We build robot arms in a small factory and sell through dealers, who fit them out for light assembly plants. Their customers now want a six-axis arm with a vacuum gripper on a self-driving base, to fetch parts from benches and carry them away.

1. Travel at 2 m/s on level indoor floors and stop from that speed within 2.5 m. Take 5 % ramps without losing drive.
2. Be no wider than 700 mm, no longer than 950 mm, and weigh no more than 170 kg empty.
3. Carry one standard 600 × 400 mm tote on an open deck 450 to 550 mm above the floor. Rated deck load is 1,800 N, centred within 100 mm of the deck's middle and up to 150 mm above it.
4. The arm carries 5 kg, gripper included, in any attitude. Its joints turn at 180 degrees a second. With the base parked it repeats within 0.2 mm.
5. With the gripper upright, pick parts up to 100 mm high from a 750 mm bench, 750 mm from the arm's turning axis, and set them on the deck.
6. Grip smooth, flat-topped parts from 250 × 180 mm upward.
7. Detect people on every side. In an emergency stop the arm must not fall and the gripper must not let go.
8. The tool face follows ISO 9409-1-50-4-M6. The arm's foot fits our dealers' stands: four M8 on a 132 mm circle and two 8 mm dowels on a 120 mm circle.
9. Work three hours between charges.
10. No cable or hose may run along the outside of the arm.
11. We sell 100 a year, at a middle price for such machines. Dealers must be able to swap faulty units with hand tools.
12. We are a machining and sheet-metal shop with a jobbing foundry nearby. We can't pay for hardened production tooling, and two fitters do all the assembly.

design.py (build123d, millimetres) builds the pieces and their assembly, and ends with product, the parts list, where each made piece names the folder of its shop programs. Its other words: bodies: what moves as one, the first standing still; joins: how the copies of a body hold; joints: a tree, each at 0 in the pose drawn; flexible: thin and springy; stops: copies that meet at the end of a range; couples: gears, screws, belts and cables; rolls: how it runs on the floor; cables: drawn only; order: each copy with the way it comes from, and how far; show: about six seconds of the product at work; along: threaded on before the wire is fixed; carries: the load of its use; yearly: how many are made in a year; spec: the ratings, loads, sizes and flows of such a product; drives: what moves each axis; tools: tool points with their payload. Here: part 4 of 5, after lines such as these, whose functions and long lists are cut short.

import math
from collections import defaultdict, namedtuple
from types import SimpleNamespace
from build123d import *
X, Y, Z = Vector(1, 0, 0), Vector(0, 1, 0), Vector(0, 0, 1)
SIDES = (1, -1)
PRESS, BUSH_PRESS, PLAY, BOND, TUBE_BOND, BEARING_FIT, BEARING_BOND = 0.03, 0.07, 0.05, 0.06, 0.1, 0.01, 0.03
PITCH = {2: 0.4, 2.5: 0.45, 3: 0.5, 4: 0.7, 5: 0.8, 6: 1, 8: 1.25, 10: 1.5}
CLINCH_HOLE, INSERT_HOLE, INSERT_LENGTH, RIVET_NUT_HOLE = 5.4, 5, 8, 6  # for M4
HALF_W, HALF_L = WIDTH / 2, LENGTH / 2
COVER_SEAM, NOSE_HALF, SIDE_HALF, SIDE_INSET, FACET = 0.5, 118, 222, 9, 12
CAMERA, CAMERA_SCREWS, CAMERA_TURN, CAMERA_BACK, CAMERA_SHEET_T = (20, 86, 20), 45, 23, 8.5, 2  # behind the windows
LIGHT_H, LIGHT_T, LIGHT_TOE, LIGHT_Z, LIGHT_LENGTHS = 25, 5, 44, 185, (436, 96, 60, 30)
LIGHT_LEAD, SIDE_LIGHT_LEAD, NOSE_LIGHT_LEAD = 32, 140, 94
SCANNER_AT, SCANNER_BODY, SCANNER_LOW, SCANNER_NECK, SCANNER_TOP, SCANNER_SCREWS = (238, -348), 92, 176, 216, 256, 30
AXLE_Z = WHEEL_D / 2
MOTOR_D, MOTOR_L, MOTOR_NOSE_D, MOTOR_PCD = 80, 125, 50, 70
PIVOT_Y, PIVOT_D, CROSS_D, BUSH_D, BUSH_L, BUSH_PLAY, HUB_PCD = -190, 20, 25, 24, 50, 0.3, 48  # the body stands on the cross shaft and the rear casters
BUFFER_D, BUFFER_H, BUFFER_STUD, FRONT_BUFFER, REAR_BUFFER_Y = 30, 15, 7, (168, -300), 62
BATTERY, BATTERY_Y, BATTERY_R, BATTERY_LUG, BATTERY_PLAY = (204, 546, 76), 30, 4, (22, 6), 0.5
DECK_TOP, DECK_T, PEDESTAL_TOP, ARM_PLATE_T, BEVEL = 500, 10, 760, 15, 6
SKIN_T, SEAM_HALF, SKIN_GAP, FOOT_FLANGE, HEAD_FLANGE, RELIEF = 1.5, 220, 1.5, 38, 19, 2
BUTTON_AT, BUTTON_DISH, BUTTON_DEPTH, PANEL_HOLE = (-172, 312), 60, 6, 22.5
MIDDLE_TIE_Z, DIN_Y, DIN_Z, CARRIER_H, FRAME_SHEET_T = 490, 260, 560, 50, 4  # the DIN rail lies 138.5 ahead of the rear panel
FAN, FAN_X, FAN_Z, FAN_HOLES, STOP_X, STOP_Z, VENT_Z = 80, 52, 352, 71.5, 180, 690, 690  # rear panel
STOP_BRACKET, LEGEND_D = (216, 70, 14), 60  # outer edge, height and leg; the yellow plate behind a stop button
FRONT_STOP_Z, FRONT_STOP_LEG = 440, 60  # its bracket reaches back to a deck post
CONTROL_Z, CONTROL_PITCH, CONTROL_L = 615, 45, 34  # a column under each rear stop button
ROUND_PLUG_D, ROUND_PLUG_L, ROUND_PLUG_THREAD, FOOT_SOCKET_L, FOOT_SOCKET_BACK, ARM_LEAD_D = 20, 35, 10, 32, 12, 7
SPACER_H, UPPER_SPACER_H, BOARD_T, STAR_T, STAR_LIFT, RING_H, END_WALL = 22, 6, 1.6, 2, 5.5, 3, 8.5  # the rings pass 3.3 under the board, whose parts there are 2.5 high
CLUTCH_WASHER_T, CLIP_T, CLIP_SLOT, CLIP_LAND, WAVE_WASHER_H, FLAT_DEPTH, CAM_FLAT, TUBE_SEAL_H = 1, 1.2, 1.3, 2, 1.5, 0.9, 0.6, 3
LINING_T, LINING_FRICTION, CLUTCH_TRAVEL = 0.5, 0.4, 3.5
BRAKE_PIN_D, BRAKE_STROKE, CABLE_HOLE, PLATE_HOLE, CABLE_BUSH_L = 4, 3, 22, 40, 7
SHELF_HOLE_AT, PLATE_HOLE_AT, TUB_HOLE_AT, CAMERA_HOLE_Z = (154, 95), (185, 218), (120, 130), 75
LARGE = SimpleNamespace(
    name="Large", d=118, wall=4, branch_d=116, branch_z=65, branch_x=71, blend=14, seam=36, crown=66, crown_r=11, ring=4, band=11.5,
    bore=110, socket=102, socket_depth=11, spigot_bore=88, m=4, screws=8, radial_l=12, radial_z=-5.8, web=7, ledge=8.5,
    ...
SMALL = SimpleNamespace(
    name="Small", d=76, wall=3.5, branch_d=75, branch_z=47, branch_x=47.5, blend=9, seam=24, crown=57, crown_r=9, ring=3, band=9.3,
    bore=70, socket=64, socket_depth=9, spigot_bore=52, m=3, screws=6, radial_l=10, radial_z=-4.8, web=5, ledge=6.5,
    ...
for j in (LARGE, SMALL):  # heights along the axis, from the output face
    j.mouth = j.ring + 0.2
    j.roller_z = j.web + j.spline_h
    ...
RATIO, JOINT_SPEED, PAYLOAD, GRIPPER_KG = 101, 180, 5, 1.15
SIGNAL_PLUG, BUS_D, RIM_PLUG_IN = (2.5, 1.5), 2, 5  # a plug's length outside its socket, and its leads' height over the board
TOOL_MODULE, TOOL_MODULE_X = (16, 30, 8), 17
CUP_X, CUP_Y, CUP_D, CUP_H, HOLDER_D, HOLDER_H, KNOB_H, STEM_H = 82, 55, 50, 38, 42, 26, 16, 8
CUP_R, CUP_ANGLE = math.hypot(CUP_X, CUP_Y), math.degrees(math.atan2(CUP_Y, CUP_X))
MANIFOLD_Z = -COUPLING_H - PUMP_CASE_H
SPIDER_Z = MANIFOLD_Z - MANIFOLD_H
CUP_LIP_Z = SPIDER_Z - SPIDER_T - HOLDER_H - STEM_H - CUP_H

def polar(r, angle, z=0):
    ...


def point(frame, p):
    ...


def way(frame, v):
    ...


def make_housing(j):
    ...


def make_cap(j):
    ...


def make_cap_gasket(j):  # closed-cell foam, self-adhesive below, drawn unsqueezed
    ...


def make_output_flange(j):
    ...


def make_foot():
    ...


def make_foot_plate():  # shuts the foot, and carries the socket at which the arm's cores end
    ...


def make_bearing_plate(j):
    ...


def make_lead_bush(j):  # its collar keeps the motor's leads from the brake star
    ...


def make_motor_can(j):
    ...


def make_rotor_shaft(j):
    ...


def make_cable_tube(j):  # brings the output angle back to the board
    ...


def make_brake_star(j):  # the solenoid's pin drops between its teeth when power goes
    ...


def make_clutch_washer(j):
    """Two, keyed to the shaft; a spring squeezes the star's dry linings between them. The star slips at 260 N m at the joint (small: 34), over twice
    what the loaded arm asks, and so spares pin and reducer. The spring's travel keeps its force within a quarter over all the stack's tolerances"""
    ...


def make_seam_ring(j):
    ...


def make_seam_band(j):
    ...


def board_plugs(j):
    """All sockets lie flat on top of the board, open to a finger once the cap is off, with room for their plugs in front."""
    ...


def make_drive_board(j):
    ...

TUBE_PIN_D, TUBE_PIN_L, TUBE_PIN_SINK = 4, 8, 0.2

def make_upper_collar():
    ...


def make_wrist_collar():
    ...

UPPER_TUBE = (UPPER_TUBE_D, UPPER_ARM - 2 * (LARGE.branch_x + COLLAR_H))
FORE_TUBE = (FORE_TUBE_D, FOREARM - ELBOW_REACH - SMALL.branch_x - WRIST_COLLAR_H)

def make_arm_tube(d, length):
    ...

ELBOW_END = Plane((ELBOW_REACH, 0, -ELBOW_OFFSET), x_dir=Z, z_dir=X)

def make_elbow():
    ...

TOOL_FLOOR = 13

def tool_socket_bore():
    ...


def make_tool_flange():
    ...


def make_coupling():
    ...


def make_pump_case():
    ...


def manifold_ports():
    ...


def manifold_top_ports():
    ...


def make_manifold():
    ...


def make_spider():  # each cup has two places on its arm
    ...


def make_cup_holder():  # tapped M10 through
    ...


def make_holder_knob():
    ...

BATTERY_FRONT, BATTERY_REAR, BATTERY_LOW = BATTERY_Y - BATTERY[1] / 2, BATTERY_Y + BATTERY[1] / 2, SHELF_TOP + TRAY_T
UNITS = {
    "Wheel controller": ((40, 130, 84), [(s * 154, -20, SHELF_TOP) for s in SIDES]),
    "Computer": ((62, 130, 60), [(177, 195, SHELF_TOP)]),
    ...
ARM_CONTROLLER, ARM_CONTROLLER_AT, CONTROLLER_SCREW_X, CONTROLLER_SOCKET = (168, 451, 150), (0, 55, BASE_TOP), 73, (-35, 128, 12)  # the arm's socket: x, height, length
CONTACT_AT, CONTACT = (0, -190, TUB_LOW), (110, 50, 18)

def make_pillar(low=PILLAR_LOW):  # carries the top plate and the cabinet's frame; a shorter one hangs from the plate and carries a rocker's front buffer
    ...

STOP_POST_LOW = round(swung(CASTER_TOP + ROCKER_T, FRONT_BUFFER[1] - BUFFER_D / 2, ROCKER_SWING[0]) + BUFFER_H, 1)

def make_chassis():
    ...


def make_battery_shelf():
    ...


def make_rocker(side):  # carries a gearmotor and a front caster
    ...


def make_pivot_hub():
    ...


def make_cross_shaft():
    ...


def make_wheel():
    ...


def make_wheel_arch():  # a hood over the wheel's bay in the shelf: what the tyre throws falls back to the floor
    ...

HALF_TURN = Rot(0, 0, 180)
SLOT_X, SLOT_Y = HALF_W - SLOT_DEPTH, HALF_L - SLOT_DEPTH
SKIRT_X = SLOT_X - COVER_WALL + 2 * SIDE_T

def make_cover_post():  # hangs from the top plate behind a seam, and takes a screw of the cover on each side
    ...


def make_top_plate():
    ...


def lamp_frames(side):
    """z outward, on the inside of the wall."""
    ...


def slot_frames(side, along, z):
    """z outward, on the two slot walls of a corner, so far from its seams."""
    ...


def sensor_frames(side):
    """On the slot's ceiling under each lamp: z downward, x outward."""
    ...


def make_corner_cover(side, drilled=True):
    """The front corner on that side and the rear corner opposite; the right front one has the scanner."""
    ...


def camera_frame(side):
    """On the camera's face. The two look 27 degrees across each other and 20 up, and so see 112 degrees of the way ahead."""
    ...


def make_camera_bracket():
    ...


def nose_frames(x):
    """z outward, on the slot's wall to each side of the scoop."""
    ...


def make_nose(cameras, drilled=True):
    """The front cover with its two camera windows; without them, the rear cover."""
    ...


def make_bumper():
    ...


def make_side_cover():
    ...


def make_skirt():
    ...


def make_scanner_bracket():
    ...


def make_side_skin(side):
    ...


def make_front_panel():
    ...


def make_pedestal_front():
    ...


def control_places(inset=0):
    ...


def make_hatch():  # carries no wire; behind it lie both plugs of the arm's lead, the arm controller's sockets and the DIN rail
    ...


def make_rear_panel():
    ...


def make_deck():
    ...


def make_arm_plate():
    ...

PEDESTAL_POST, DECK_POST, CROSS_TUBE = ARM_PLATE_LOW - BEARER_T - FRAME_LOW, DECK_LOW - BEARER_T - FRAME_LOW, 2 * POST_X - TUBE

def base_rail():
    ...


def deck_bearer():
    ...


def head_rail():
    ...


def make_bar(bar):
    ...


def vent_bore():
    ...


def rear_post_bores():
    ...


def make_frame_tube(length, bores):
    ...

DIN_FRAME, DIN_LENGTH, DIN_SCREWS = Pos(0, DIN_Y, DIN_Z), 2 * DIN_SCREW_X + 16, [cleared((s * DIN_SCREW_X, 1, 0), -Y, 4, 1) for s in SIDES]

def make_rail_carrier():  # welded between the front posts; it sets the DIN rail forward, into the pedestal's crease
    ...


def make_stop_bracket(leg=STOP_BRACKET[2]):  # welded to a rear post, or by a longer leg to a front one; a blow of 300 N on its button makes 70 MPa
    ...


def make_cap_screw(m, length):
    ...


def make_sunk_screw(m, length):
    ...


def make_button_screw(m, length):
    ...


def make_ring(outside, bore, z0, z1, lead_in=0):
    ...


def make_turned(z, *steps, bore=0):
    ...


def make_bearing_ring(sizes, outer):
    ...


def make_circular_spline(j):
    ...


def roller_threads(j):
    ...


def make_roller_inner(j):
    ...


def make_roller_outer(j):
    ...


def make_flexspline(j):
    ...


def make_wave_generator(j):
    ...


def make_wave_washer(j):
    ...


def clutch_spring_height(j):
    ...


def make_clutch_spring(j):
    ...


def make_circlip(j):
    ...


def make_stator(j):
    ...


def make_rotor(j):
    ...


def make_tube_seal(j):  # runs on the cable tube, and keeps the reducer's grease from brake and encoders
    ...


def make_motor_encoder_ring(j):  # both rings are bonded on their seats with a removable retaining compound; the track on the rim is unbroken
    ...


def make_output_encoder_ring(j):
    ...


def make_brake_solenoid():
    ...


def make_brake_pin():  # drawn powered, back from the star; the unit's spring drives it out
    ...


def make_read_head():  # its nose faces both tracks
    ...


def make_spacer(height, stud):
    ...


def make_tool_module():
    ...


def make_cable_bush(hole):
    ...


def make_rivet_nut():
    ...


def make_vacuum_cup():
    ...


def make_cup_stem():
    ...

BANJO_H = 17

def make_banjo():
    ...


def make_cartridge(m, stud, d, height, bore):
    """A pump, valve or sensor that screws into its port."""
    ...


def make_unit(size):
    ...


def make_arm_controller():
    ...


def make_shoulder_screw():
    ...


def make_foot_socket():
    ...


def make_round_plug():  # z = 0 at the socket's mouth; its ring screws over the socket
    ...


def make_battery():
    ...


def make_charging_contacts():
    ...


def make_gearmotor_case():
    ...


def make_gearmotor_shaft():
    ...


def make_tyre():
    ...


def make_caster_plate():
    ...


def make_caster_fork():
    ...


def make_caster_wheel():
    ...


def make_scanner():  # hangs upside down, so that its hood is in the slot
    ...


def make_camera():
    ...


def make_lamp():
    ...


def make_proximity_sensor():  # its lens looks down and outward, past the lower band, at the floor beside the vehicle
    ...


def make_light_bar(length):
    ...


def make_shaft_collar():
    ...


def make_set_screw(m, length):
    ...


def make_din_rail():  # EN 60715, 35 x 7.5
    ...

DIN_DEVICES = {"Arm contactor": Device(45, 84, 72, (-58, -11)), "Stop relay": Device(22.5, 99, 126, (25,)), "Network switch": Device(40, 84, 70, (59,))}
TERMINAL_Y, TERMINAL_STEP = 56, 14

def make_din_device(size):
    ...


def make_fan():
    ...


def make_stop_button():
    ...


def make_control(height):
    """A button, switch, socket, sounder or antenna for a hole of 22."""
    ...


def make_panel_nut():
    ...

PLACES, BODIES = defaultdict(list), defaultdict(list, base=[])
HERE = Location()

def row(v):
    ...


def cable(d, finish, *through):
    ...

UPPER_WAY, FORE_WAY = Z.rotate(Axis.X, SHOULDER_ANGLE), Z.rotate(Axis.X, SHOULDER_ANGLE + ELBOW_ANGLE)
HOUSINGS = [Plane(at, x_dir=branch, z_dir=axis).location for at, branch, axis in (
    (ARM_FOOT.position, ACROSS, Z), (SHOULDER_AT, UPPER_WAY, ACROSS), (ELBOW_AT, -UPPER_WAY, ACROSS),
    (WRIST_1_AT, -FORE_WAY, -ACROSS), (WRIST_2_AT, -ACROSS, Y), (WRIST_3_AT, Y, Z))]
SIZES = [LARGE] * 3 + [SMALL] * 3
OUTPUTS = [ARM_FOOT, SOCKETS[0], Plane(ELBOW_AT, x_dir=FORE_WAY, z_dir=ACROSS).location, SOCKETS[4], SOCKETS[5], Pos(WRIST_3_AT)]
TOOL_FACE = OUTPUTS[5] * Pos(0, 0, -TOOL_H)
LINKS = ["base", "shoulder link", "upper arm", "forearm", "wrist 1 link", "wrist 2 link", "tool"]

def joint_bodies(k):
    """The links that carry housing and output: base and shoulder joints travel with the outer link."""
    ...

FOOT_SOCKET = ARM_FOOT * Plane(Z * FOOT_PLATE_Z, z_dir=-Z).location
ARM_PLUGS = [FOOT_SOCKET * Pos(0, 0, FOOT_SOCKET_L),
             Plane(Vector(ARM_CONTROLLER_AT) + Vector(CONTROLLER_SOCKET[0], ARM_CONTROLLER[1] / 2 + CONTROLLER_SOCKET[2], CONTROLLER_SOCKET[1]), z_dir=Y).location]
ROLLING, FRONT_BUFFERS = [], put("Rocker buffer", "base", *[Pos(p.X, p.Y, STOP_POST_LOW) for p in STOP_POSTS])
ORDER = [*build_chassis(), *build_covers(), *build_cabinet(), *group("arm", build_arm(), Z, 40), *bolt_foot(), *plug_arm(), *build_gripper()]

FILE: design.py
# ---------------------------------------------------------------- Cables
# Rail 48 V, 60 A peak: battery (2 x 10 mm2), charging contacts or charging socket (35 A, 2 x 6 mm2) -> power unit (main contactor, a fuse for each branch) ->
#     wheel controllers, 10 A each and 30 A peak (2 x 2.5 mm2); converter, 7 A; two arm contactors in series (2 x 1.5 mm2) -> arm controller ->
#     arm lead, with a plug at each end -> foot socket -> the six drive boards in a chain.
#     The arm draws 4 A in work. Its controller limits the chain (0.75 mm2) to 12 A for a second, and the wrists' part of it (0.5 mm2) to 5 A; its resistor holds the rail under 56 V.
# Rail 24 V, 12 A: converter -> power unit -> computer, light controller and on to the safety controller, stop relay and on to network switch, fans and arm controller.
# Tool rail 24 V, 0.6 A: arm controller -> second pair of the bus lead, through J3 and J4 of each board -> tool module -> tool socket, pump (0.3 A), release valve and
#     vacuum sensor. It doesn't pass the arm contactors, so the cups keep their hold through an emergency stop; the valve is shut without power.
# Rails 12 V and 3.3 V: on each drive board, for its gate drivers, its two processors, its current amplifiers and its read head.
# Each joint: stator <- J5 (three half bridges; 12.5 A rated and 14 A peak in 1.5 mm2, the wrists 3 A peak in 0.25 mm2; at 180 degrees a second the winding makes 44 V, the wrists' 40);
#     brake solenoid <- J6; read head of both encoder rings -> J7; RS-485 bus on J3 and J4.
#     Two channels: the controller U1 runs the motor, enables the gate drivers and switches the brake's minus (Q7). The monitor U11 reads both rings and the bus for itself,
#     checks speed and standstill, and switches the gate drivers' supply (Q8) and the brake's plus (Q10). Either alone takes the torque off and drops the pin, whatever the
#     48 V rail holds. Both read the two switched rails back, try each switch at every start, and watch each other's heartbeat.
#     Through the joints run loose, fine-stranded cores without a sheath, free from board to board: a full turn either way lengthens them by less than 1.
#     Their contacts are latched into the plugs after threading.
# Each wheel: motor (3 x 2.5 mm2), and by a second cable brake and encoder <- its wheel controller. The computer commands both, and reads scanners (Ethernet), cameras and inertial unit. It slows to 1 m/s before a ramp.
#     By a third cable its safety encoder -> safety controller, which picks the scanners' fields by the measured speed and direction (3.1 m ahead at 2 m/s, 0.2 m at a docking
#     speed of 0.3), and takes the torque off and closes the brakes on overspeed or a missed ramp.
# Scanners' safety outputs -> safety controller -> safe torque off and brakes of both wheels, and -> arm controller, in two channels: reduced speed for a person in the warning field,
#     protective stop for one in the protective field. Arm controller -> safety controller: the wheels are released only while the arm is folded over the deck.
# Stop buttons -> stop relay, two channels -> arm controller, which brakes; half a second later the arm contactors open and the brake pins drop. Stop relay -> safety controller.
#     Safe outputs of the safety controller and of the arm controller lie in both of the relay's channels, so a protective stop that isn't confirmed in time opens the contactors too.
#     The contactors' mirror contacts -> the relay's feedback loop.
# Reset button, mode switch -> safety controller. Power button, main switch (in the main contactor's coil), brake release switch (feeds the wheel brakes from the battery,
#     with the drives off) -> power unit. Service socket -> network switch. Antenna -> computer.
# Lamps, light bars, sounder and proximity sensors <-> light controller. One bus runs from the computer through wheel, safety and light controllers.
# In base and cabinet a line is a sheathed cable with all its cores, except the single cores of battery and charging contacts. Plugs and cable ties are left off
POWER, SIGNAL, THIN = "#b8321f rubber", "#2c56b0 rubber", "black rubber"


def lead(d, finish, *corners, ends=("base", "base")):
    """A cable along straight runs, with a bend of a little over three diameters at each corner."""
    spots = [Vector(p) for k, p in enumerate(corners) if k == 0 or (Vector(p) - Vector(corners[k - 1])).length > 0.01]
    runs = [b - a for a, b in zip(spots, spots[1:])]
    through = [(ends[0], spots[0], runs[0])]
    for k, (spot, a, b) in enumerate(zip(spots[1:], runs, runs[1:])):
        room = min(a.length * (0.97 if k == 0 else 0.49), b.length * (0.97 if k == len(runs) - 2 else 0.49))
        back = min(3.4 * d * math.tan(math.radians(a.get_angle(b) / 2)), room)
        if back > 0.1:
            through += [(ends[0], spot - a.normalized() * back, a), (ends[0], spot + b.normalized() * back, b)]
    cable(d, finish, *through, (ends[1], spots[-1], runs[-1]))


def socket_of(piece, end, across=0, copy=0, along=0):
    (w, l, h), places = UNITS[piece]
    return Vector(places[copy]) + Vector(across, end * l / 4 + along, h + 6)


def at_height(p, z):
    return Vector(p.X, p.Y, z)


def hop(d, finish, start, end, z, *between, ends=("base", "base")):
    """Up from one socket, along (x, y) corners at one height, and down to the other."""
    lead(d, finish, start, at_height(start, z), *[(x, y, z) for x, y in between], at_height(end, z), end, ends=ends)


def wire_base():
    power = lambda end, across, along=0: socket_of("Power unit", end, across, along=along)
    computer = lambda end, across, along=0: socket_of("Computer", end, across, along=along)
    safety = lambda end, across: socket_of("Safety controller", end, across)
    wheel = lambda copy, end, across, along=0: socket_of("Wheel controller", end, across, copy, along)
    (hole_x, hole_y), shaft_y = SHELF_HOLE_AT, BATTERY_FRONT - 25  # the front tub is open ahead of the battery
    for s, finish in zip(SIDES, (POWER, THIN)):
        hop(7, finish, Vector(4 * s, BATTERY_REAR - 30, BATTERY_LOW + BATTERY[2] + 8), power(-1, 13.5 - 3.6 * s), 283 + 4 * s, (4 * s, 162))
    hop(8, POWER, power(-1, 2), wheel(1, -1, -8), 288)
    hop(8, POWER, power(-1, -6.5), wheel(0, -1, -8), 285, (-183.5, -25), (60, -25))
    hop(4, THIN, power(-1, -13), computer(-1, -17), 268, (-190, 125), (-150, 145), (0, 145), (130, 145))
    hop(4, THIN, power(-1, -18), socket_of("Light controller", 1, -18), 287)
    hop(4, THIN, socket_of("Light controller", 1, 14), safety(1, -17), 272, (-140, -146), (140, -146))
    hop(4, SIGNAL, safety(1, -11), wheel(0, -1, 9), 276)
    hop(4, SIGNAL, wheel(0, -1, 2), wheel(1, -1, 8), 272, (156, 0), (-146, 0))
    hop(4, SIGNAL, computer(-1, -11), wheel(0, 1, 11), 276)
    for copy, (side, name) in enumerate(zip(SIDES, ("right", "left"))):
        for d, finish, across, z, x, drop in ((8, "#d9731a rubber", -3.5, 286, 116, 8), (5, "#2f8f46 rubber", 4, 279, 125, 24)):
            top, end = wheel(copy, 1, side * across), Vector(side * x, math.sqrt(MOTOR_D ** 2 / 4 - drop ** 2), AXLE_Z - drop)
            lead(d, finish, top, at_height(top, z), (top.X, hole_y - 3, z), (top.X, hole_y - 3, end.Z + 38), (end.X, hole_y - 3, end.Z), end, ends=("base", f"{name} rocker"))
        top, z, between = (safety(1, -4), 272, [(173, 50)]) if side > 0 else (safety(-1, -12), 278, [(140, -155), (50, -155)])
        way_down, end = Vector(side * (hole_x + 6.5), hole_y + 1.5), Vector(side * 125, math.sqrt(MOTOR_D ** 2 / 4 - 12 ** 2), AXLE_Z + 12)
        lead(5, "#d8b820 rubber", top, at_height(top, z), *[(x, y, z) for x, y in between], at_height(way_down, z), at_height(way_down, end.Z + 32), (end.X, way_down.Y, end.Z), end, ends=("base", f"{name} rocker"))
    for s, finish in zip(SIDES, (POWER, THIN)):  # to the converter and back; plus and minus of the charging contacts
        x, (y, z) = 2.7 * s - hole_x, TUB_HOLE_AT
        start, end = power(1, 15.5 + 2.7 * s), socket_of("Converter", -1, 6 * s - 20)
        lead(5, POWER, start, at_height(start, 268), (x, hole_y + 5, 268), (x, hole_y + 5, z + 3 * s), (-125, y, z + 3 * s), (end.X, y, z + 3 * s), at_height(end, z + 3 * s), end)
        start, end, z = Vector(CONTACT_AT) + X * 3 * s, power(1, 5 + 2.7 * s), 270 + 3 * s
        lead(5, finish, start, at_height(start, 72), (3 * s - 25, shaft_y, 72), (3 * s - 25, shaft_y, z), (3 * s - 25, end.Y, z), at_height(end, z), end)
    imu, end = socket_of("Inertial unit", 1), computer(-1, -5)
    lead(3, SIGNAL, imu, at_height(imu, 130), (imu.X, shaft_y, 130), (imu.X, shaft_y, 262), (imu.X, end.Y, 262), at_height(end, 262), end)
    for k, s in enumerate(SIDES):
        frame, end, lane = camera_frame(s), computer(-1, 4 * k, 3), 25 + 4 * k
        back = point(frame, (0, -36, -CAMERA[2]))
        lead(3, SIGNAL, back, back - way(frame, Z) * 22, (2 * s, 5 - SLOT_Y, CAMERA_HOLE_Z), (2 * s, shaft_y - 22, CAMERA_HOLE_Z), (lane, shaft_y, CAMERA_HOLE_Z + 22), (lane, shaft_y, 258), (lane, end.Y, 258), at_height(end, 258), end)
    front, rear = (Vector(s * SCANNER_AT[0], s * (SCANNER_AT[1] + SCANNER_BODY / 2), 240) for s in SIDES)
    for end, start, z in ((safety(-1, 12), front - X * 3, 280), (computer(-1, 17), front + X * 3, 262)):
        lead(5, SIGNAL, start, (start.X, -262, start.Z), (start.X - 34, -262, z), (end.X, -220, z), at_height(end, z + 4), end)
    start, end = rear - X * 3, safety(-1, 0)
    lead(5, SIGNAL, start, start - Y * 20, (start.X, start.Y - 20, 284), (start.X, -255, 284), (end.X, -255, 284), at_height(end, 284), end)
    start, end = rear + X * 3, computer(1, -16)
    lead(5, SIGNAL, start, (start.X, 274, start.Z), (start.X, 274, 262), (-150, 292, 262), (end.X, 292, 262), at_height(end, 262), end)
    fittings = [(frame * place, depth) for frame in (HERE, HALF_TURN) for s in SIDES for places, depth in
                (([at * Pos(12, 0) for at in lamp_frames(s)], 2), (sensor_frames(s), 9), (slot_frames(s, LIGHT_LEAD, LIGHT_Z), 0)) for place in places]
    fittings += [(frame * Plane((SKIRT_X, SIDE_LIGHT_LEAD, LIGHT_Z), z_dir=X).location, 0) for frame in (HERE, HALF_TURN)]
    fittings += [(frame * place, 0) for frame in (HERE, HALF_TURN) for place in nose_frames(NOSE_LIGHT_LEAD)]
    lane_x, lane_y, gate_x = 210, 282, NOSE_HALF + LIGHT_LEAD  # the loom runs round under the top plate, and leaves for the ends between the posts
    for k, (place, depth) in enumerate(fittings):
        p, z, end = point(place, (0, 0, -depth)), 268 + k % 7 * 3.1, socket_of("Light controller", -1, -18 + k % 13 * 3)
        sx, sy, at_end = math.copysign(1, p.X), math.copysign(1, p.Y), abs(p.Y) > SLOT_Y - 1
        rise = p - way(place, Z) * (14 if at_end or depth else abs(p.X) - lane_x)
        if at_end:
            loom = [(sx * gate_x, sy * (SLOT_Y + 8))] * (abs(rise.Y) > SLOT_Y) + [(sx * gate_x, sy * lane_y)] + [(sx * lane_x, lane_y)] * (sy > 0)
        else:
            loom = [(sx * lane_x, rise.Y)]
        if sx < 0 and (sy > 0 or not at_end):
            loom += [(-lane_x, end.Y)]
        else:
            loom += [(lane_x, -lane_y), (end.X, -lane_y)] if sy > 0 else [(end.X, -lane_y if at_end else rise.Y)]
        lead(3, THIN, p, rise, at_height(rise, z), *[(x, y, z) for x, y in loom], at_height(end, z), end)


def wire_cabinet():
    def terminals(piece, copy=0):
        size = DIN_DEVICES[piece]
        return lambda across, end, y=TERMINAL_Y + 6: point(DIN_FRAME, (size.xs[copy] + across, y, end * (size.height / 2 - TERMINAL_STEP)))

    first, second, relay, switch = terminals("Arm contactor"), terminals("Arm contactor", 1), terminals("Stop relay"), terminals("Network switch")
    controller = lambda x: Vector(ARM_CONTROLLER_AT) + Vector(x, ARM_CONTROLLER[1] / 2 + 6, CONTROLLER_SOCKET[1])

    def rise(d, finish, start, end, z):
        lead(d, finish, start, at_height(start, z), (start.X, 340, z), (end.X, 340, z), at_height(Vector(end.X, 340), 460), at_height(end, 500), end)

    def drop(d, finish, start):
        end = controller(start.X)
        lead(d, finish, start, at_height(start, end.Z), end)

    rise(6.5, POWER, socket_of("Power unit", 1, -11, along=1.5), first(0, -1), 345)
    rise(4, THIN, socket_of("Power unit", 1, -16.5, along=2), relay(-5, -1, 80), 325)
    rise(4, SIGNAL, socket_of("Computer", 1, 0), switch(10, -1), 335)
    start, end = socket_of("Safety controller", 1, 14), relay(5, -1, 85)
    lead(4, SIGNAL, start, at_height(start, 288), (start.X, 214, 288), (start.X, 214, 318), (start.X, end.Y, 318), at_height(end, 318), end)
    hop(6.5, POWER, first(0, 1), second(0, 1), DIN_Z + 60)
    hop(3, THIN, relay(-7, 1), second(15, 1), DIN_Z + 54)  # coil and mirror contact
    hop(3, THIN, relay(-7, 1, 70), first(15, 1, 68), DIN_Z + 58)
    hop(3, THIN, relay(-2, 1, 68), switch(0, 1), DIN_Z + 50)
    drop(6.5, POWER, second(3, -1))
    drop(4, SIGNAL, switch(-8, -1))
    drop(4, THIN, relay(0, -1))  # stop channels, and 24 V for logic and tool
    start, end = socket_of("Safety controller", 1, 19), controller(38)
    lead(4, "#d8b820 rubber", start, at_height(start, 288), (start.X, 212, 288), (start.X, 212, end.Z), (start.X, 334, end.Z), (end.X, 334, end.Z), end)
    upper, lower = (point(place, Z * ROUND_PLUG_L) for place in ARM_PLUGS)
    lead(ARM_LEAD_D, THIN, upper, upper - Z * 30, (lower.X, 360, upper.Z - 30), (lower.X, 360, lower.Z), lower)
    for s in SIDES:
        back, fan = Vector(s * STOP_X, HALF_L - 42, STOP_Z), Vector(s * (FAN_X + 20), HALF_L - 14, FAN_Z + FAN / 2)
        end = relay(4 * s, 1, 78)
        lead(4, THIN, back, (back.X, end.Y, STOP_Z), at_height(end, STOP_Z), end)
        end = relay(6 * s, -1, 110)
        lead(3, THIN, fan, at_height(fan, 490), at_height(end, 490), end)
    back, end = Vector(STOP_X, 42 - HALF_L, FRONT_STOP_Z), relay(9, -1, 95)  # the front stop button's lead runs under the deck, outside the posts
    lead(4, THIN, back, (back.X, -320, back.Z), (160, -270, back.Z), (160, end.Y, back.Z), at_height(end, back.Z), end)
    button, end = Vector(*BUTTON_AT, PEDESTAL_TOP - BUTTON_DEPTH - 34), socket_of("Power unit", 1, -11, along=-3.5)
    lead(3, THIN, button, at_height(button, 380), at_height(end, 380), end)
    backs = {piece: point(place, (0, 0, -CONTROL_L)) for piece, place in control_places().items()}
    for k, (piece, d, end, through) in enumerate((  # through: x in the top plate's hole, for a lead that runs on under the plate
            ("Reset button", 3, socket_of("Safety controller", 1, 2), 179), ("Mode switch", 3, socket_of("Safety controller", 1, 7), 184), ("Antenna", 3, socket_of("Computer", 1, 8), None),
            ("Main switch", 3, socket_of("Power unit", 1, -18, along=-3), None), ("Brake release switch", 3, socket_of("Power unit", 1, -14.5, along=-3), None),
            ("Sounder", 3, socket_of("Light controller", 1, -12), -189), ("Charging socket", 10, socket_of("Power unit", 1, -2.7), None))):
        back, z = backs[piece], 352 + 6 * k
        y = 300 + (CONTROL_Z - back.Z) / 5
        down = [(through, 208, z), (through, 208, 281), at_height(end, 281)] if through else [at_height(end, z)]
        lead(d, THIN, back, (back.X, y, back.Z), (back.X, y, z), *down, end)
    back, end = backs["Service socket"], switch(12, 1)
    lead(5, SIGNAL, back, (back.X, 335, back.Z), (back.X - 20, 335, DIN_Z + 52), (end.X + 25, 335, DIN_Z + 52), at_height(end, DIN_Z + 52), end)


def wire_arm():
    carrier = [joint_bodies(k)[0] for k in range(6)]
    module = lambda y: point(TOOL_FACE, (TOOL_MODULE_X - TOOL_MODULE[0] / 2, y, TOOL_FLOOR + 5))

    def spot(k, p, along, body=None):
        return body or carrier[k], point(HOUSINGS[k], p), way(HOUSINGS[k], along)

    def plugged(k, name, aside=0):
        """The mouth of a socket, the end of its plug, and the way from one to the other."""
        j = SIZES[k]
        plug = board_plugs(j)[name]
        mouth = plug.mouth + polar(aside, plug.angle + 90, j.board_z + BOARD_T + plug.height)
        return mouth, mouth + polar(plug.length, plug.angle), polar(1, plug.angle)

    for name, finish, side, core in (("power", POWER, 1, 1), ("power", THIN, 1, -1), ("bus", SIGNAL, -1, 0)):
        size = lambda k: SIZES[k].power_d if core else BUS_D

        def by_tube(k):
            """From a board, down its cable tube and out of the output flange."""
            mouth, end, out = plugged(k, f"tube {name}", core * size(k) * 0.7)
            lane = Vector(end.X, side * 1.5)
            return [spot(k, mouth, out), spot(k, end, out), spot(k, at_height(lane, end.Z - abs(end.Y - lane.Y)), -Z), spot(k, at_height(lane, -1), -Z, joint_bodies(k)[1])]

        def by_branch(k):
            """From a board, down beside the motor can and out of the branch."""
            j, (mouth, end, out) = SIZES[k], plugged(k, f"branch {name}", core * size(k) * 0.7)
            gap, lane = (j.can_d / 2 + j.d / 2 - j.wall) / 2, side * 2.2 + core
            x = math.sqrt(gap ** 2 - (end.Y - core * size(k) * 0.7) ** 2)
            return [spot(k, mouth, out), spot(k, end, out), spot(k, (x, end.Y, end.Z - x + end.X), -Z), spot(k, (gap, lane, j.branch_z + 9), -Z), spot(k, (gap + 9, lane, j.branch_z), X)]

        back = lambda points: [(body, at, -along) for body, at, along in reversed(points)]
        x = side * 3 + core
        from_foot = back(by_tube(0))
        cable(size(0), finish, ("base", at_height(from_foot[0][1], FOOT_SOCKET.position.Z + FOOT_SOCKET_BACK), Z), *from_foot)
        cable(size(1), finish, *by_branch(0), *back(by_tube(1)))
        cable(size(2), finish, *by_branch(1), *back(by_branch(2)))
        elbow = (LINKS[3], point(OUTPUTS[2], ELBOW_END.origin + Y * x), FORE_WAY)
        cable(size(3), finish, *by_tube(2), elbow, *back(by_branch(3)))
        cable(size(4), finish, *by_tube(3), *back(by_branch(4)))
        cable(size(5), finish, *by_tube(4), *back(by_branch(5)))
        if not core:
            cable(BUS_D, finish, *by_tube(5), ("tool", module(-4), X))
    cable(4, THIN, ("tool", module(0), -X), ("tool", point(TOOL_FACE, (-3, 0, 5)), -Z), ("tool", point(TOOL_FACE, (0, 0, MANIFOLD_Z + 78)), -Z))
    cable(3, THIN, ("tool", module(9), -X), ("tool", point(OUTPUTS[5], tool_socket_bore().at + X * 7), -X))
    for k, j in enumerate(SIZES):
        for core in (-1, 0, 1):  # the phases turn round the board's flat, and go down through their bush
            (mouth, end, _), bend = plugged(k, "motor", core * j.phase_d * 1.4), 3.2 * j.phase_d
            in_bush, low = polar(0.6 * j.phase_d, 180 - 120 * core) + X * j.lead_r, end.Z - 2 * bend
            cable(j.phase_d, THIN, spot(k, mouth, X), spot(k, end, X), spot(k, end + Vector(bend, 0, -bend), -Z), spot(k, at_height(end, low), -X),
                  spot(k, at_height(in_bush, low - bend), -Z), spot(k, at_height(in_bush, j.stator_z + j.stator_h), -Z))
        for name in ("brake", "encoder"):  # round the board's rim
            (mouth, end, out), low = plugged(k, name), j.back_z + 10.7
            bend = 5.2
            cable(1.4, THIN, spot(k, mouth, out), spot(k, end, out), spot(k, end + (out - Z) * bend, -Z), spot(k, at_height(end + out * bend, low + bend), -Z),
                  spot(k, at_height(end, low), -out), spot(k, at_height(out * (j.star_d / 2 + 9.5), low), -out))
    for b, height in zip(manifold_top_ports()[1:], (32, 22)):
        corners = b.at + Z * height, b.at + Z * 86, b.at * 0.4 + Z * (86 + 0.6 * MANIFOLD_Z), b.at * 0.4 + Z * (78 + 0.6 * MANIFOLD_Z)
        lead(3, THIN, *[point(TOOL_FACE, p) for p in corners], ends=("tool", "tool"))


wire_base(), wire_cabinet(), wire_arm()


def copies(piece, shape):
    return [place * shape for place in PLACES[piece]]


def made(folder, material, finish, **more):
    return {"folder": folder, "material": material, "finish": finish, **more}


def bought(name, material=None, finish=None, grams=None, threads=None):
    entry = {"bought": name, "material": material, "finish": finish, "grams": grams, "threads": threads}
    return {key: value for key, value in entry.items() if value}


def thread(m, z0, z1, pitch=None):
    return [{"male": False, "d": m, "pitch": pitch or PITCH[m], "from": [0, 0, z0], "to": [0, 0, z1]}]


def male(*sizes):
    return [{**thread(*sizes)[0], "male": True}]


def female(bores):
    return [{"male": False, "d": b.tap, "pitch": PITCH[b.tap], "from": row(b.at), "to": row(b.at + b.along * b.tap_depth)} for b in bores]


def reducer(j):
    return f"strain wave reducer size {j.gear}, {RATIO}:1, hat type, with crossed-roller bearing {j.roller_bore} x {j.bore} x {j.roller_h}"


def clutch_spring(j):
    fitted = clutch_spring_height(j)
    return f"crest-to-crest wave spring with shim ends for shaft {j.shaft}, {fitted + CLUTCH_TRAVEL:g} free, {j.clutch} N at {fitted:g}"


def clutch_lining(j):
    return f"dry friction lining {j.lining[0]} x {j.lining[1]} x {LINING_T}, friction {LINING_FRICTION} on steel"


def wave_washer(j):
    return f"wave washer for bearing {j.bearing[1]}, 3 free, 30 N at {WAVE_WASHER_H}"


def motor(j):
    return f"frameless servo motor {j.motor}"


GEARMOTOR = "brushless servo motor 48 V 400 W with planetary gear 20:1, encoder, second two-channel safety encoder and holding brake"
ARM_GREY, CAP_BLUE, CABINET_GREY, COVER_GREY, COVER_PLASTIC = "#7b7d80 paint", "#74c8f5 plastic", "#66717a paint", "#565e66 paint", "#565e66 plastic"

CONTROLLER_MOUTH = ARM_PLUGS[1].position - Vector(ARM_CONTROLLER_AT)
CONTROLLER_THREAD = [{"male": True, "d": ROUND_PLUG_D, "pitch": 1, "from": row(CONTROLLER_MOUTH), "to": row(CONTROLLER_MOUTH - Y * ROUND_PLUG_THREAD)}]
CUP_AXIS, HOSE_MOUTH = polar(CUP_R, CUP_ANGLE, SPIDER_Z), manifold_ports()[0]
SUCTION = [{"of": "air", "bar": 0.8, "bore": 2.4, "in": row(point(TOOL_FACE, start)), "out": row(point(TOOL_FACE, end))} for start, end in (  # cup to hose, hose to pump
    (at_height(CUP_AXIS, CUP_LIP_Z + 5), CUP_AXIS + polar(-13, CUP_ANGLE, KNOB_H + BANJO_H - 6)),
    (HOSE_MOUTH.at - HOSE_MOUTH.along * 9, (0, 0, MANIFOLD_Z + 10)))]

if __name__ == "__main__":
    assembly = Compound(children=[
        *copies("Chassis", make_chassis()),  # Chassis
        *copies("Pillar", make_pillar()),  # Pillar
        *copies("Stop post", make_pillar(STOP_POST_LOW)),  # Stop post
        *copies("Cover post", make_cover_post()),  # Cover post
        *copies("Battery shelf", make_battery_shelf()),  # Battery shelf
        *copies("Right rocker", make_rocker(1)),  # Right rocker
        *copies("Left rocker", make_rocker(-1)),  # Left rocker
        *copies("Pivot hub", make_pivot_hub()),  # Pivot hub
        *copies("Cross shaft", make_cross_shaft()),  # Cross shaft
        *copies("Wheel", make_wheel()),  # Wheel
        *copies("Wheel arch", make_wheel_arch()),  # Wheel arch
        *copies("Top plate", make_top_plate()),  # Top plate
        *copies("Scanner corner cover", make_corner_cover(1)),  # Scanner corner cover
        *copies("Plain corner cover", make_corner_cover(-1)),  # Plain corner cover
        *copies("Front cover", make_nose(True)),  # Front cover
        *copies("Rear cover", make_nose(False)),  # Rear cover
        *copies("Bumper", make_bumper()),  # Bumper
        *copies("Side cover", make_side_cover()),  # Side cover
        *copies("Skirt", make_skirt()),  # Skirt
        *copies("Scanner bracket", make_scanner_bracket()),  # Scanner bracket
        *copies("Camera bracket", make_camera_bracket()),  # Camera bracket
        *copies("Base rail", make_bar(base_rail())),  # Base rail
        *copies("Deck bearer", make_bar(deck_bearer())),  # Deck bearer
        *copies("Head rail", make_bar(head_rail())),  # Head rail
        *copies("Deck post", make_frame_tube(DECK_POST, vent_bore())),  # Deck post
        *copies("Front pedestal post", make_frame_tube(PEDESTAL_POST, vent_bore())),  # Front pedestal post
        *copies("Rear pedestal post", make_frame_tube(PEDESTAL_POST, rear_post_bores())),  # Rear pedestal post
        *copies("Cross tube", make_frame_tube(CROSS_TUBE, vent_bore())),  # Cross tube
        *copies("Rail carrier", make_rail_carrier()),  # Rail carrier
        *copies("Stop bracket", make_stop_bracket()),  # Stop bracket
        *copies("Front stop bracket", make_stop_bracket(FRONT_STOP_LEG)),  # Front stop bracket
        *copies("Right side skin", make_side_skin(1)),  # Right side skin
        *copies("Left side skin", make_side_skin(-1)),  # Left side skin
        *copies("Front panel", make_front_panel()),  # Front panel
        *copies("Pedestal front", make_pedestal_front()),  # Pedestal front
        *copies("Rear panel", make_rear_panel()),  # Rear panel
        *copies("Service hatch", make_hatch()),  # Service hatch
        *copies("Deck", make_deck()),  # Deck
        *copies("Arm plate", make_arm_plate()),  # Arm plate
        *copies("Foot", make_foot()),  # Foot
        *copies("Foot plate", make_foot_plate()),  # Foot plate
        *copies("Upper arm collar", make_upper_collar()),  # Upper arm collar
        *copies("Upper arm tube", make_arm_tube(*UPPER_TUBE)),  # Upper arm tube
        *copies("Elbow", make_elbow()),  # Elbow
        *copies("Forearm tube", make_arm_tube(*FORE_TUBE)),  # Forearm tube
        *copies("Wrist collar", make_wrist_collar()),  # Wrist collar
        *copies("Tool flange", make_tool_flange()),  # Tool flange
        *copies("Large housing", make_housing(LARGE)),  # Large housing
        *copies("Large cap", make_cap(LARGE)),  # Large cap
        *copies("Large output flange", make_output_flange(LARGE)),  # Large output flange
        *copies("Large bearing plate", make_bearing_plate(LARGE)),  # Large bearing plate
        *copies("Large motor can", make_motor_can(LARGE)),  # Large motor can
        *copies("Large rotor shaft", make_rotor_shaft(LARGE)),  # Large rotor shaft
        *copies("Large cable tube", make_cable_tube(LARGE)),  # Large cable tube
        *copies("Large brake star", make_brake_star(LARGE)),  # Large brake star
        *copies("Large seam ring", make_seam_ring(LARGE)),  # Large seam ring
        *copies("Large seam band", make_seam_band(LARGE)),  # Large seam band
        *copies("Large drive board", make_drive_board(LARGE)),  # Large drive board
        *copies("Large circular spline", make_circular_spline(LARGE)),  # Large circular spline
        *copies("Large flexspline", make_flexspline(LARGE)),  # Large flexspline
        *copies("Large wave generator", make_wave_generator(LARGE)),  # Large wave generator
        *copies("Large crossed roller inner ring", make_roller_inner(LARGE)),  # Large crossed roller inner ring
        *copies("Large crossed roller outer ring", make_roller_outer(LARGE)),  # Large crossed roller outer ring
        *copies("Large stator", make_stator(LARGE)),  # Large stator
        *copies("Large rotor", make_rotor(LARGE)),  # Large rotor
        *copies("Large rotor bearing inner ring", make_bearing_ring(LARGE.bearing, False)),  # Large rotor bearing inner ring
        *copies("Large rotor bearing outer ring", make_bearing_ring(LARGE.bearing, True)),  # Large rotor bearing outer ring
        *copies("Large tube bearing inner ring", make_bearing_ring(LARGE.tube_bearing, False)),  # Large tube bearing inner ring
        *copies("Large tube bearing outer ring", make_bearing_ring(LARGE.tube_bearing, True)),  # Large tube bearing outer ring
        *copies("Large shaft seal", make_ring(LARGE.seal[1] + 0.04, LARGE.seal[0] + 0.02, LARGE.seal_z, LARGE.seal_z + LARGE.seal[2], 0.3)),  # Large shaft seal
        *copies("Large tube seal", make_tube_seal(LARGE)),  # Large tube seal
        *copies("Large clutch washer", make_clutch_washer(LARGE)),  # Large clutch washer
        *copies("Large clutch lining", make_ring(*LARGE.lining, 0, LINING_T)),  # Large clutch lining
        *copies("Large cap gasket", make_cap_gasket(LARGE)),  # Large cap gasket
        *copies("Large clutch spring", make_clutch_spring(LARGE)),  # Large clutch spring
        *copies("Large wave washer", make_wave_washer(LARGE)),  # Large wave washer
        *copies("Large circlip", make_circlip(LARGE)),  # Large circlip
        *copies("Large motor encoder ring", make_motor_encoder_ring(LARGE)),  # Large motor encoder ring
        *copies("Large output encoder ring", make_output_encoder_ring(LARGE)),  # Large output encoder ring
        *copies("Small housing", make_housing(SMALL)),  # Small housing
        *copies("Small cap", make_cap(SMALL)),  # Small cap
        *copies("Small output flange", make_output_flange(SMALL)),  # Small output flange
        *copies("Small bearing plate", make_bearing_plate(SMALL)),  # Small bearing plate
        *copies("Small motor can", make_motor_can(SMALL)),  # Small motor can
        *copies("Small rotor shaft", make_rotor_shaft(SMALL)),  # Small rotor shaft
        *copies("Small cable tube", make_cable_tube(SMALL)),  # Small cable tube
        *copies("Small brake star", make_brake_star(SMALL)),  # Small brake star
        *copies("Small seam ring", make_seam_ring(SMALL)),  # Small seam ring
        *copies("Small seam band", make_seam_band(SMALL)),  # Small seam band
        *copies("Small drive board", make_drive_board(SMALL)),  # Small drive board
        *copies("Small circular spline", make_circular_spline(SMALL)),  # Small circular spline
        *copies("Small flexspline", make_flexspline(SMALL)),  # Small flexspline
        *copies("Small wave generator", make_wave_generator(SMALL)),  # Small wave generator
        *copies("Small crossed roller inner ring", make_roller_inner(SMALL)),  # Small crossed roller inner ring
        *copies("Small crossed roller outer ring", make_roller_outer(SMALL)),  # Small crossed roller outer ring
        *copies("Small stator", make_stator(SMALL)),  # Small stator
        *copies("Small rotor", make_rotor(SMALL)),  # Small rotor
        *copies("Small rotor bearing inner ring", make_bearing_ring(SMALL.bearing, False)),  # Small rotor bearing inner ring
        *copies("Small rotor bearing outer ring", make_bearing_ring(SMALL.bearing, True)),  # Small rotor bearing outer ring
        *copies("Small tube bearing inner ring", make_bearing_ring(SMALL.tube_bearing, False)),  # Small tube bearing inner ring
        *copies("Small tube bearing outer ring", make_bearing_ring(SMALL.tube_bearing, True)),  # Small tube bearing outer ring
        *copies("Small shaft seal", make_ring(SMALL.seal[1] + 0.04, SMALL.seal[0] + 0.02, SMALL.seal_z, SMALL.seal_z + SMALL.seal[2], 0.3)),  # Small shaft seal
        *copies("Small tube seal", make_tube_seal(SMALL)),  # Small tube seal
        *copies("Small clutch washer", make_clutch_washer(SMALL)),  # Small clutch washer
        *copies("Small clutch lining", make_ring(*SMALL.lining, 0, LINING_T)),  # Small clutch lining
        *copies("Small cap gasket", make_cap_gasket(SMALL)),  # Small cap gasket
        *copies("Small clutch spring", make_clutch_spring(SMALL)),  # Small clutch spring
        *copies("Small wave washer", make_wave_washer(SMALL)),  # Small wave washer
        *copies("Small circlip", make_circlip(SMALL)),  # Small circlip
        *copies("Small motor encoder ring", make_motor_encoder_ring(SMALL)),  # Small motor encoder ring
        *copies("Small output encoder ring", make_output_encoder_ring(SMALL)),  # Small output encoder ring
        *copies("Brake solenoid", make_brake_solenoid()),  # Brake solenoid
        *copies("Brake pin", make_brake_pin()),  # Brake pin
        *copies("Lead bush", make_lead_bush(SMALL)),  # Lead bush
        *copies("Large lead bush", make_lead_bush(LARGE)),  # Large lead bush
        *copies("Cable bush 22", make_cable_bush(CABLE_HOLE)),  # Cable bush 22
        *copies("Cable bush 40", make_cable_bush(PLATE_HOLE)),  # Cable bush 40
        *copies("Encoder read head", make_read_head()),  # Encoder read head
        *copies("Board spacer", make_spacer(SPACER_H, 5)),  # Board spacer
        *copies("Cap spacer", make_spacer(UPPER_SPACER_H, 6.5)),  # Cap spacer
        *copies("Tool socket", make_turned(-7, (8, 0), (11, 4))),  # Tool socket
        *copies("Tool module", make_tool_module()),  # Tool module
        *copies("Coupling", make_coupling()),  # Coupling
        *copies("Pump case", make_pump_case()),  # Pump case
        *copies("Manifold", make_manifold()),  # Manifold
        *copies("Spider", make_spider()),  # Spider
        *copies("Cup holder", make_cup_holder()),  # Cup holder
        *copies("Holder knob", make_holder_knob()),  # Holder knob
        *copies("Vacuum pump", make_cartridge(10, 8, 34, 78, 4)),  # Vacuum pump
        *copies("Release valve", make_cartridge(5, 5, 12, 32, 2)),  # Release valve
        *copies("Vacuum sensor", make_cartridge(5, 5, 12, 22, 2)),  # Vacuum sensor
        *copies("Hose fitting", make_turned(-5, (5, 0), (10, 11), bore=2.5)),  # Hose fitting
        *copies("Banjo fitting", make_banjo()),  # Banjo fitting
        *copies("Cup stem", make_cup_stem()),  # Cup stem
        *copies("Vacuum cup", make_vacuum_cup()),  # Vacuum cup
        *copies("Gearmotor case", make_gearmotor_case()),  # Gearmotor case
        *copies("Gearmotor shaft", make_gearmotor_shaft()),  # Gearmotor shaft
        *copies("Tyre", make_tyre()),  # Tyre
        *copies("Caster plate", make_caster_plate()),  # Caster plate
        *copies("Caster fork", make_caster_fork()),  # Caster fork
        *copies("Caster wheel", make_caster_wheel()),  # Caster wheel
        *copies("Pivot bush", make_ring(BUSH_D + BUSH_PRESS, PIVOT_D, 0, BUSH_L, 0.3)),  # Pivot bush
        *copies("Shaft collar", make_shaft_collar()),  # Shaft collar
        *copies("End washer", make_ring(30, 8.4, 0, 2)),  # End washer
        *copies("Rocker buffer", make_turned(-BUFFER_H, (BUFFER_D, 0), (8, BUFFER_STUD))),  # Rocker buffer
        *copies("Battery", make_battery()),  # Battery

        *copies("Charging contacts", make_charging_contacts()),  # Charging contacts
        *copies("Wheel controller", make_unit(UNITS["Wheel controller"][0])),  # Wheel controller
        *copies("Computer", make_unit(UNITS["Computer"][0])),  # Computer
        *copies("Power unit", make_unit(UNITS["Power unit"][0])),  # Power unit
        *copies("Safety controller", make_unit(UNITS["Safety controller"][0])),  # Safety controller
        *copies("Light controller", make_unit(UNITS["Light controller"][0])),  # Light controller
        *copies("Converter", make_unit(UNITS["Converter"][0])),  # Converter
        *copies("Inertial unit", make_unit(UNITS["Inertial unit"][0])),  # Inertial unit
        *copies("Arm controller", make_arm_controller()),  # Arm controller
        *copies("Foot socket", make_foot_socket()),  # Foot socket
        *copies("Arm lead plug", make_round_plug()),  # Arm lead plug
        *copies("Scanner", make_scanner()),  # Scanner
        *copies("Depth camera", make_camera()),  # Depth camera
        *copies("Lamp", make_lamp()),  # Lamp
        *copies("Proximity sensor", make_proximity_sensor()),  # Proximity sensor
        *copies("Light bar 436", make_light_bar(LIGHT_LENGTHS[0])),  # Light bar 436
        *copies("Light bar 96", make_light_bar(LIGHT_LENGTHS[1])),  # Light bar 96
        *copies("Light bar 60", make_light_bar(LIGHT_LENGTHS[2])),  # Light bar 60
        *copies("Light bar 30", make_light_bar(LIGHT_LENGTHS[3])),  # Light bar 30
        *copies("DIN rail", make_din_rail()),  # DIN rail
        *copies("Arm contactor", make_din_device(DIN_DEVICES["Arm contactor"])),  # Arm contactor
        *copies("Stop relay", make_din_device(DIN_DEVICES["Stop relay"])),  # Stop relay
        *copies("Network switch", make_din_device(DIN_DEVICES["Network switch"])),  # Network switch
        *copies("Fan", make_fan()),  # Fan
        *copies("Stop button", make_stop_button()),  # Stop button
        *copies("Legend plate", make_ring(LEGEND_D, PANEL_HOLE, 0, SKIN_T)),  # Legend plate
        *copies("Power button", make_turned(-34, (20, -20), (22, 0), (25, 2), (18, 4))),  # Power button
        *copies("Reset button", make_control(4)),  # Reset button
        *copies("Mode switch", make_control(7)),  # Mode switch
        *copies("Service socket", make_control(6)),  # Service socket
        *copies("Antenna", make_control(8)),  # Antenna
        *copies("Main switch", make_control(8)),  # Main switch
        *copies("Brake release switch", make_control(8)),  # Brake release switch
        *copies("Sounder", make_control(5)),  # Sounder
        *copies("Charging socket", make_control(6)),  # Charging socket
        *copies("Panel nut", make_panel_nut()),  # Panel nut
        *copies("Insert M4", make_ring(INSERT_HOLE, 4, -INSERT_LENGTH, 0)),  # Insert M4
        *copies("Clinch nut M4", make_turned(-0.9, (CLINCH_HOLE, 0), (7.9, 2), bore=4)),  # Clinch nut M4
        *copies("Dowel 4x8", make_turned(0, (TUBE_PIN_D + 0.01, TUBE_PIN_L))),  # Dowel 4x8
        *copies("Dowel 6x12", make_turned(0, (6.01, 12))),  # Dowel 6x12
        *copies("Dowel 8x16", make_turned(0, (8.01, 16))),  # Dowel 8x16
        *copies("Rivet nut M4", make_rivet_nut()),  # Rivet nut M4
        *copies("Button screw M4x6", make_button_screw(4, 6)),  # Button screw M4x6
        *copies("Button screw M4x8", make_button_screw(4, 8)),  # Button screw M4x8
        *copies("Button screw M4x12", make_button_screw(4, 12)),  # Button screw M4x12
        *copies("Cap screw M2.5x6", make_cap_screw(2.5, 6)),  # Cap screw M2.5x6
        *copies("Cap screw M3x8", make_cap_screw(3, 8)),  # Cap screw M3x8
        *copies("Cap screw M3x20", make_cap_screw(3, 20)),  # Cap screw M3x20
        *copies("Cap screw M3x30", make_cap_screw(3, 30)),  # Cap screw M3x30
        *copies("Cap screw M4x8", make_cap_screw(4, 8)),  # Cap screw M4x8
        *copies("Cap screw M4x12", make_cap_screw(4, 12)),  # Cap screw M4x12
        *copies("Cap screw M4x20", make_cap_screw(4, 20)),  # Cap screw M4x20
        *copies("Cap screw M4x30", make_cap_screw(4, 30)),  # Cap screw M4x30
        *copies("Cap screw M4x35", make_cap_screw(4, 35)),  # Cap screw M4x35
        *copies("Cap screw M4x40", make_cap_screw(4, 40)),  # Cap screw M4x40
        *copies("Cap screw M5x10", make_cap_screw(5, 10)),  # Cap screw M5x10
        *copies("Cap screw M6x14", make_cap_screw(6, 14)),  # Cap screw M6x14
        *copies("Cap screw M6x16", make_cap_screw(6, 16)),  # Cap screw M6x16
        *copies("Cap screw M6x20", make_cap_screw(6, 20)),  # Cap screw M6x20
        *copies("Cap screw M8x12", make_cap_screw(8, 12)),  # Cap screw M8x12
        *copies("Cap screw M8x16", make_cap_screw(8, 16)),  # Cap screw M8x16
        *copies("Cap screw M8x20", make_cap_screw(8, 20)),  # Cap screw M8x20
        *copies("Cap screw M8x30", make_cap_screw(8, 30)),  # Cap screw M8x30
        *copies("Shoulder screw M5", make_shoulder_screw()),  # Shoulder screw M5
        *copies("Set screw M8x8", make_set_screw(8, 8)),  # Set screw M8x8
        *copies("Sunk screw M3x10", make_sunk_screw(3, 10)),  # Sunk screw M3x10
        *copies("Sunk screw M4x10", make_sunk_screw(4, 10)),  # Sunk screw M4x10
        *copies("Sunk screw M4x12", make_sunk_screw(4, 12)),  # Sunk screw M4x12
        *copies("Sunk screw M4x16", make_sunk_screw(4, 16)),  # Sunk screw M4x16
        *copies("Sunk screw M4x20", make_sunk_screw(4, 20)),  # Sunk screw M4x20
        *copies("Sunk screw M5x16", make_sunk_screw(5, 16)),  # Sunk screw M5x16
        *copies("Sunk screw M6x18", make_sunk_screw(6, 18)),  # Sunk screw M6x18
        *copies("Sunk screw M8x20", make_sunk_screw(8, 20)),  # Sunk screw M8x20
        *copies("Sunk screw M8x25", make_sunk_screw(8, 25)),  # Sunk screw M8x25
    ])

product = {
    "name": "Mobile manipulator, grey version",
    "yearly": 100,
    "pieces": {
        "Chassis": made("chassis", "aluminium A356", "aluminium"),
        "Pillar": made("pillar", "aluminium 6061-T6", "aluminium"),
        "Stop post": made("stop_post", "aluminium 6061-T6", "aluminium"),
        "Cover post": made("cover_post", "aluminium 6061-T6", "aluminium"),
        "Battery shelf": made("battery_shelf", "aluminium 5052-H32", "aluminium"),
        "Right rocker": made("right_rocker", "structural steel S355", "black paint"),
        "Left rocker": made("left_rocker", "structural steel S355", "black paint"),
        "Pivot hub": made("pivot_hub", "aluminium 6061-T6", "aluminium"),
        "Cross shaft": made("cross_shaft", "alloy steel 42CrMo4", "blackened steel"),
        "Wheel": made("wheel", "aluminium 6061-T6", "aluminium"),
        "Wheel arch": made("wheel_arch", "ABS", "black plastic"),
        "Top plate": made("top_plate", "aluminium 5052-H32", COVER_GREY),
        "Scanner corner cover": made("scanner_corner_cover", "ABS", COVER_PLASTIC),
        "Plain corner cover": made("plain_corner_cover", "ABS", COVER_PLASTIC),
        "Front cover": made("front_cover", "ABS", COVER_PLASTIC),
        "Rear cover": made("rear_cover", "ABS", COVER_PLASTIC),
        "Bumper": made("bumper", "rubber EPDM", "black rubber"),
        "Side cover": made("side_cover", "aluminium 5052-H32", COVER_GREY),
        "Skirt": made("skirt", "aluminium 5052-H32", COVER_GREY),
        "Scanner bracket": made("scanner_bracket", "steel DC01", "zinc steel"),
        "Camera bracket": made("camera_bracket", "steel DC01", "zinc steel"),
        "Base rail": made("base_rail", "mild steel S235", "black paint"),
        "Deck bearer": made("deck_bearer", "mild steel S235", "black paint"),
        "Head rail": made("head_rail", "mild steel S235", "black paint"),
        "Deck post": made("deck_post", "mild steel S235", "black paint"),
        "Front pedestal post": made("front_pedestal_post", "mild steel S235", "black paint"),
        "Rear pedestal post": made("rear_pedestal_post", "mild steel S235", "black paint"),
        "Cross tube": made("cross_tube", "mild steel S235", "black paint"),
        "Rail carrier": made("rail_carrier", "mild steel S235", "black paint"),
        "Stop bracket": made("stop_bracket", "mild steel S235", "black paint"),
        "Front stop bracket": made("front_stop_bracket", "mild steel S235", "black paint"),
        "Right side skin": made("right_side_skin", "steel DC01", CABINET_GREY),
        "Left side skin": made("left_side_skin", "steel DC01", CABINET_GREY),
        "Front panel": made("front_panel", "steel DC01", CABINET_GREY),
        "Pedestal front": made("pedestal_front", "steel DC01", CABINET_GREY),
        "Rear panel": made("rear_panel", "steel DC01", CABINET_GREY),
        "Service hatch": made("service_hatch", "steel DC01", CABINET_GREY),
        "Deck": made("deck", "aluminium 6061-T6", CABINET_GREY),
        "Arm plate": made("arm_plate", "aluminium 6061-T6", CABINET_GREY),
        "Foot": made("foot", "aluminium 6061-T6", "aluminium"),
        "Foot plate": made("foot_plate", "aluminium 5052-H32", "aluminium"),
        "Upper arm collar": made("upper_arm_collar", "aluminium 6061-T6", "aluminium"),
        "Upper arm tube": made("upper_arm_tube", "aluminium 6061-T6", "aluminium"),
        "Elbow": made("elbow", "aluminium A356", ARM_GREY),
        "Forearm tube": made("forearm_tube", "aluminium 6061-T6", "aluminium"),
        "Wrist collar": made("wrist_collar", "aluminium 6061-T6", "aluminium"),
        "Tool flange": made("tool_flange", "aluminium 6061-T6", "aluminium"),
        "Large housing": made("large_housing", "aluminium A356", ARM_GREY),
        "Large cap": made("large_cap", "ABS", CAP_BLUE),
        "Large output flange": made("large_output_flange", "aluminium 7075-T6", "aluminium"),
        "Large bearing plate": made("large_bearing_plate", "aluminium 6061-T6", "aluminium"),
        "Large motor can": made("large_motor_can", "aluminium 6061-T6", "aluminium"),
        "Large rotor shaft": made("large_rotor_shaft", "alloy steel 42CrMo4", "steel"),
        "Large cable tube": made("large_cable_tube", "alloy steel 42CrMo4", "steel"),
        "Large brake star": made("large_brake_star", "steel C45", "blackened steel"),
        "Large seam ring": made("large_seam_ring", "acetal (POM)", "black plastic"),
        "Large seam band": made("large_seam_band", "rubber EPDM", "#77797c rubber"),
        "Large drive board": made("large_drive_board", "FR4", "green plastic"),
        "Large circular spline": bought(reducer(LARGE), "steel", "steel", 260),
        "Large flexspline": bought(reducer(LARGE), "steel", "steel", 150),
        "Large wave generator": bought(reducer(LARGE), "steel", "steel", 170),
        "Large crossed roller inner ring": bought(reducer(LARGE), "steel", "steel", 330, female(roller_threads(LARGE))),
        "Large crossed roller outer ring": bought(reducer(LARGE), "steel", "steel", 470),
        "Large stator": bought(motor(LARGE), "copper", "copper", 390),
        "Large rotor": bought(motor(LARGE), "steel", "blackened steel", 115),
        "Large rotor bearing inner ring": bought("BEARING 6805"),
        "Large rotor bearing outer ring": bought("BEARING 6805"),
        "Large tube bearing inner ring": bought("sealed ball bearing 6701-2RS, 12 x 18 x 4", "steel", "steel", 1),
        "Large tube bearing outer ring": bought("sealed ball bearing 6701-2RS, 12 x 18 x 4", "steel", "steel", 2),
        "Large shaft seal": bought("shaft seal 25 x 32 x 4, NBR", "rubber NBR", "black rubber", 2),
        "Large tube seal": bought("shaft seal 13 x 19 x 3, NBR", "rubber NBR", "black rubber", 1),
        "Large clutch washer": made("large_clutch_washer", "stainless spring steel 301", "stainless steel"),
        "Large clutch lining": bought(clutch_lining(LARGE), "phenolic laminate", "#5a4632 plastic", 0.4),
        "Large cap gasket": made("large_cap_gasket", "foam", "#4a4d50 rubber"),
        "Large clutch spring": bought(clutch_spring(LARGE), "stainless spring steel 301", "stainless steel", 4),
        "Large wave washer": bought(wave_washer(LARGE), "spring steel", "steel", 1),
        "Large circlip": {**bought("circlip DIN 471 25 x 1.2", "spring steel", "blackened steel", 1.8), "flexible": True},
        "Large motor encoder ring": bought("magnetic encoder ring 38 x 23", "steel", "blackened steel", 12),
        "Large output encoder ring": bought("absolute magnetic encoder ring 38 x 12", "steel", "blackened steel", 16),
        "Small housing": made("small_housing", "aluminium A356", ARM_GREY),
        "Small cap": made("small_cap", "ABS", CAP_BLUE),
        "Small output flange": made("small_output_flange", "aluminium 7075-T6", "aluminium"),
        "Small bearing plate": made("small_bearing_plate", "aluminium 6061-T6", "aluminium"),
        "Small motor can": made("small_motor_can", "aluminium 6061-T6", "aluminium"),
        "Small rotor shaft": made("small_rotor_shaft", "alloy steel 42CrMo4", "steel"),
        "Small cable tube": made("small_cable_tube", "alloy steel 42CrMo4", "steel"),
        "Small brake star": made("small_brake_star", "steel C45", "blackened steel"),
        "Small seam ring": made("small_seam_ring", "acetal (POM)", "black plastic"),
        "Small seam band": made("small_seam_band", "rubber EPDM", "#77797c rubber"),
        "Small drive board": made("small_drive_board", "FR4", "green plastic"),
        "Small circular spline": bought(reducer(SMALL), "steel", "steel", 55),
        "Small flexspline": bought(reducer(SMALL), "steel", "steel", 45),
        "Small wave generator": bought(reducer(SMALL), "steel", "steel", 35),
        "Small crossed roller inner ring": bought(reducer(SMALL), "steel", "steel", 115, female(roller_threads(SMALL))),
        "Small crossed roller outer ring": bought(reducer(SMALL), "steel", "steel", 150),
        "Small stator": bought(motor(SMALL), "copper", "copper", 70),
        "Small rotor": bought(motor(SMALL), "steel", "blackened steel", 18),
        "Small rotor bearing inner ring": bought("ball bearing 6704, 20 x 27 x 4", "steel", "steel", 2),
        "Small rotor bearing outer ring": bought("ball bearing 6704, 20 x 27 x 4", "steel", "steel", 4),
        "Small tube bearing inner ring": bought("sealed ball bearing 6700-2RS, 10 x 15 x 4", "steel", "steel", 1),
        "Small tube bearing outer ring": bought("sealed ball bearing 6700-2RS, 10 x 15 x 4", "steel", "steel", 1),
        "Small shaft seal": bought("shaft seal 20 x 26 x 3, NBR", "rubber NBR", "black rubber", 2),
        "Small tube seal": bought("shaft seal 11 x 15 x 3, NBR", "rubber NBR", "black rubber", 1),
        "Small clutch washer": made("small_clutch_washer", "stainless spring steel 301", "stainless steel"),
        "Small clutch lining": bought(clutch_lining(SMALL), "phenolic laminate", "#5a4632 plastic", 0.2),
        "Small cap gasket": made("small_cap_gasket", "foam", "#4a4d50 rubber"),
        "Small clutch spring": bought(clutch_spring(SMALL), "stainless spring steel 301", "stainless steel", 2),
        "Small wave washer": bought(wave_washer(SMALL), "spring steel", "steel", 1),
        "Small circlip": {**bought("circlip DIN 471 20 x 1.2", "spring steel", "blackened steel", 1.2), "flexible": True},
        "Small motor encoder ring": bought("magnetic encoder ring 28 x 18", "steel", "blackened steel", 6),
        "Small output encoder ring": bought("absolute magnetic encoder ring 28 x 10", "steel", "blackened steel", 10),
        "Brake solenoid": bought("pull solenoid with sprung pin d4, hardened to 58 HRC, 48 V 2 W", "steel", "zinc steel", 8),
        "Brake pin": bought("pull solenoid with sprung pin d4, hardened to 58 HRC, 48 V 2 W", "steel", "steel", 1.6),
        "Lead bush": bought("push-in cable sleeve for hole 5", "rubber EPDM", "black rubber", 0.2),
        "Large lead bush": bought("push-in cable grommet for hole 8", "rubber EPDM", "black rubber", 0.3),
        "Cable bush 22": bought("push-in cable grommet for hole 22", "rubber EPDM", "black rubber", 1),
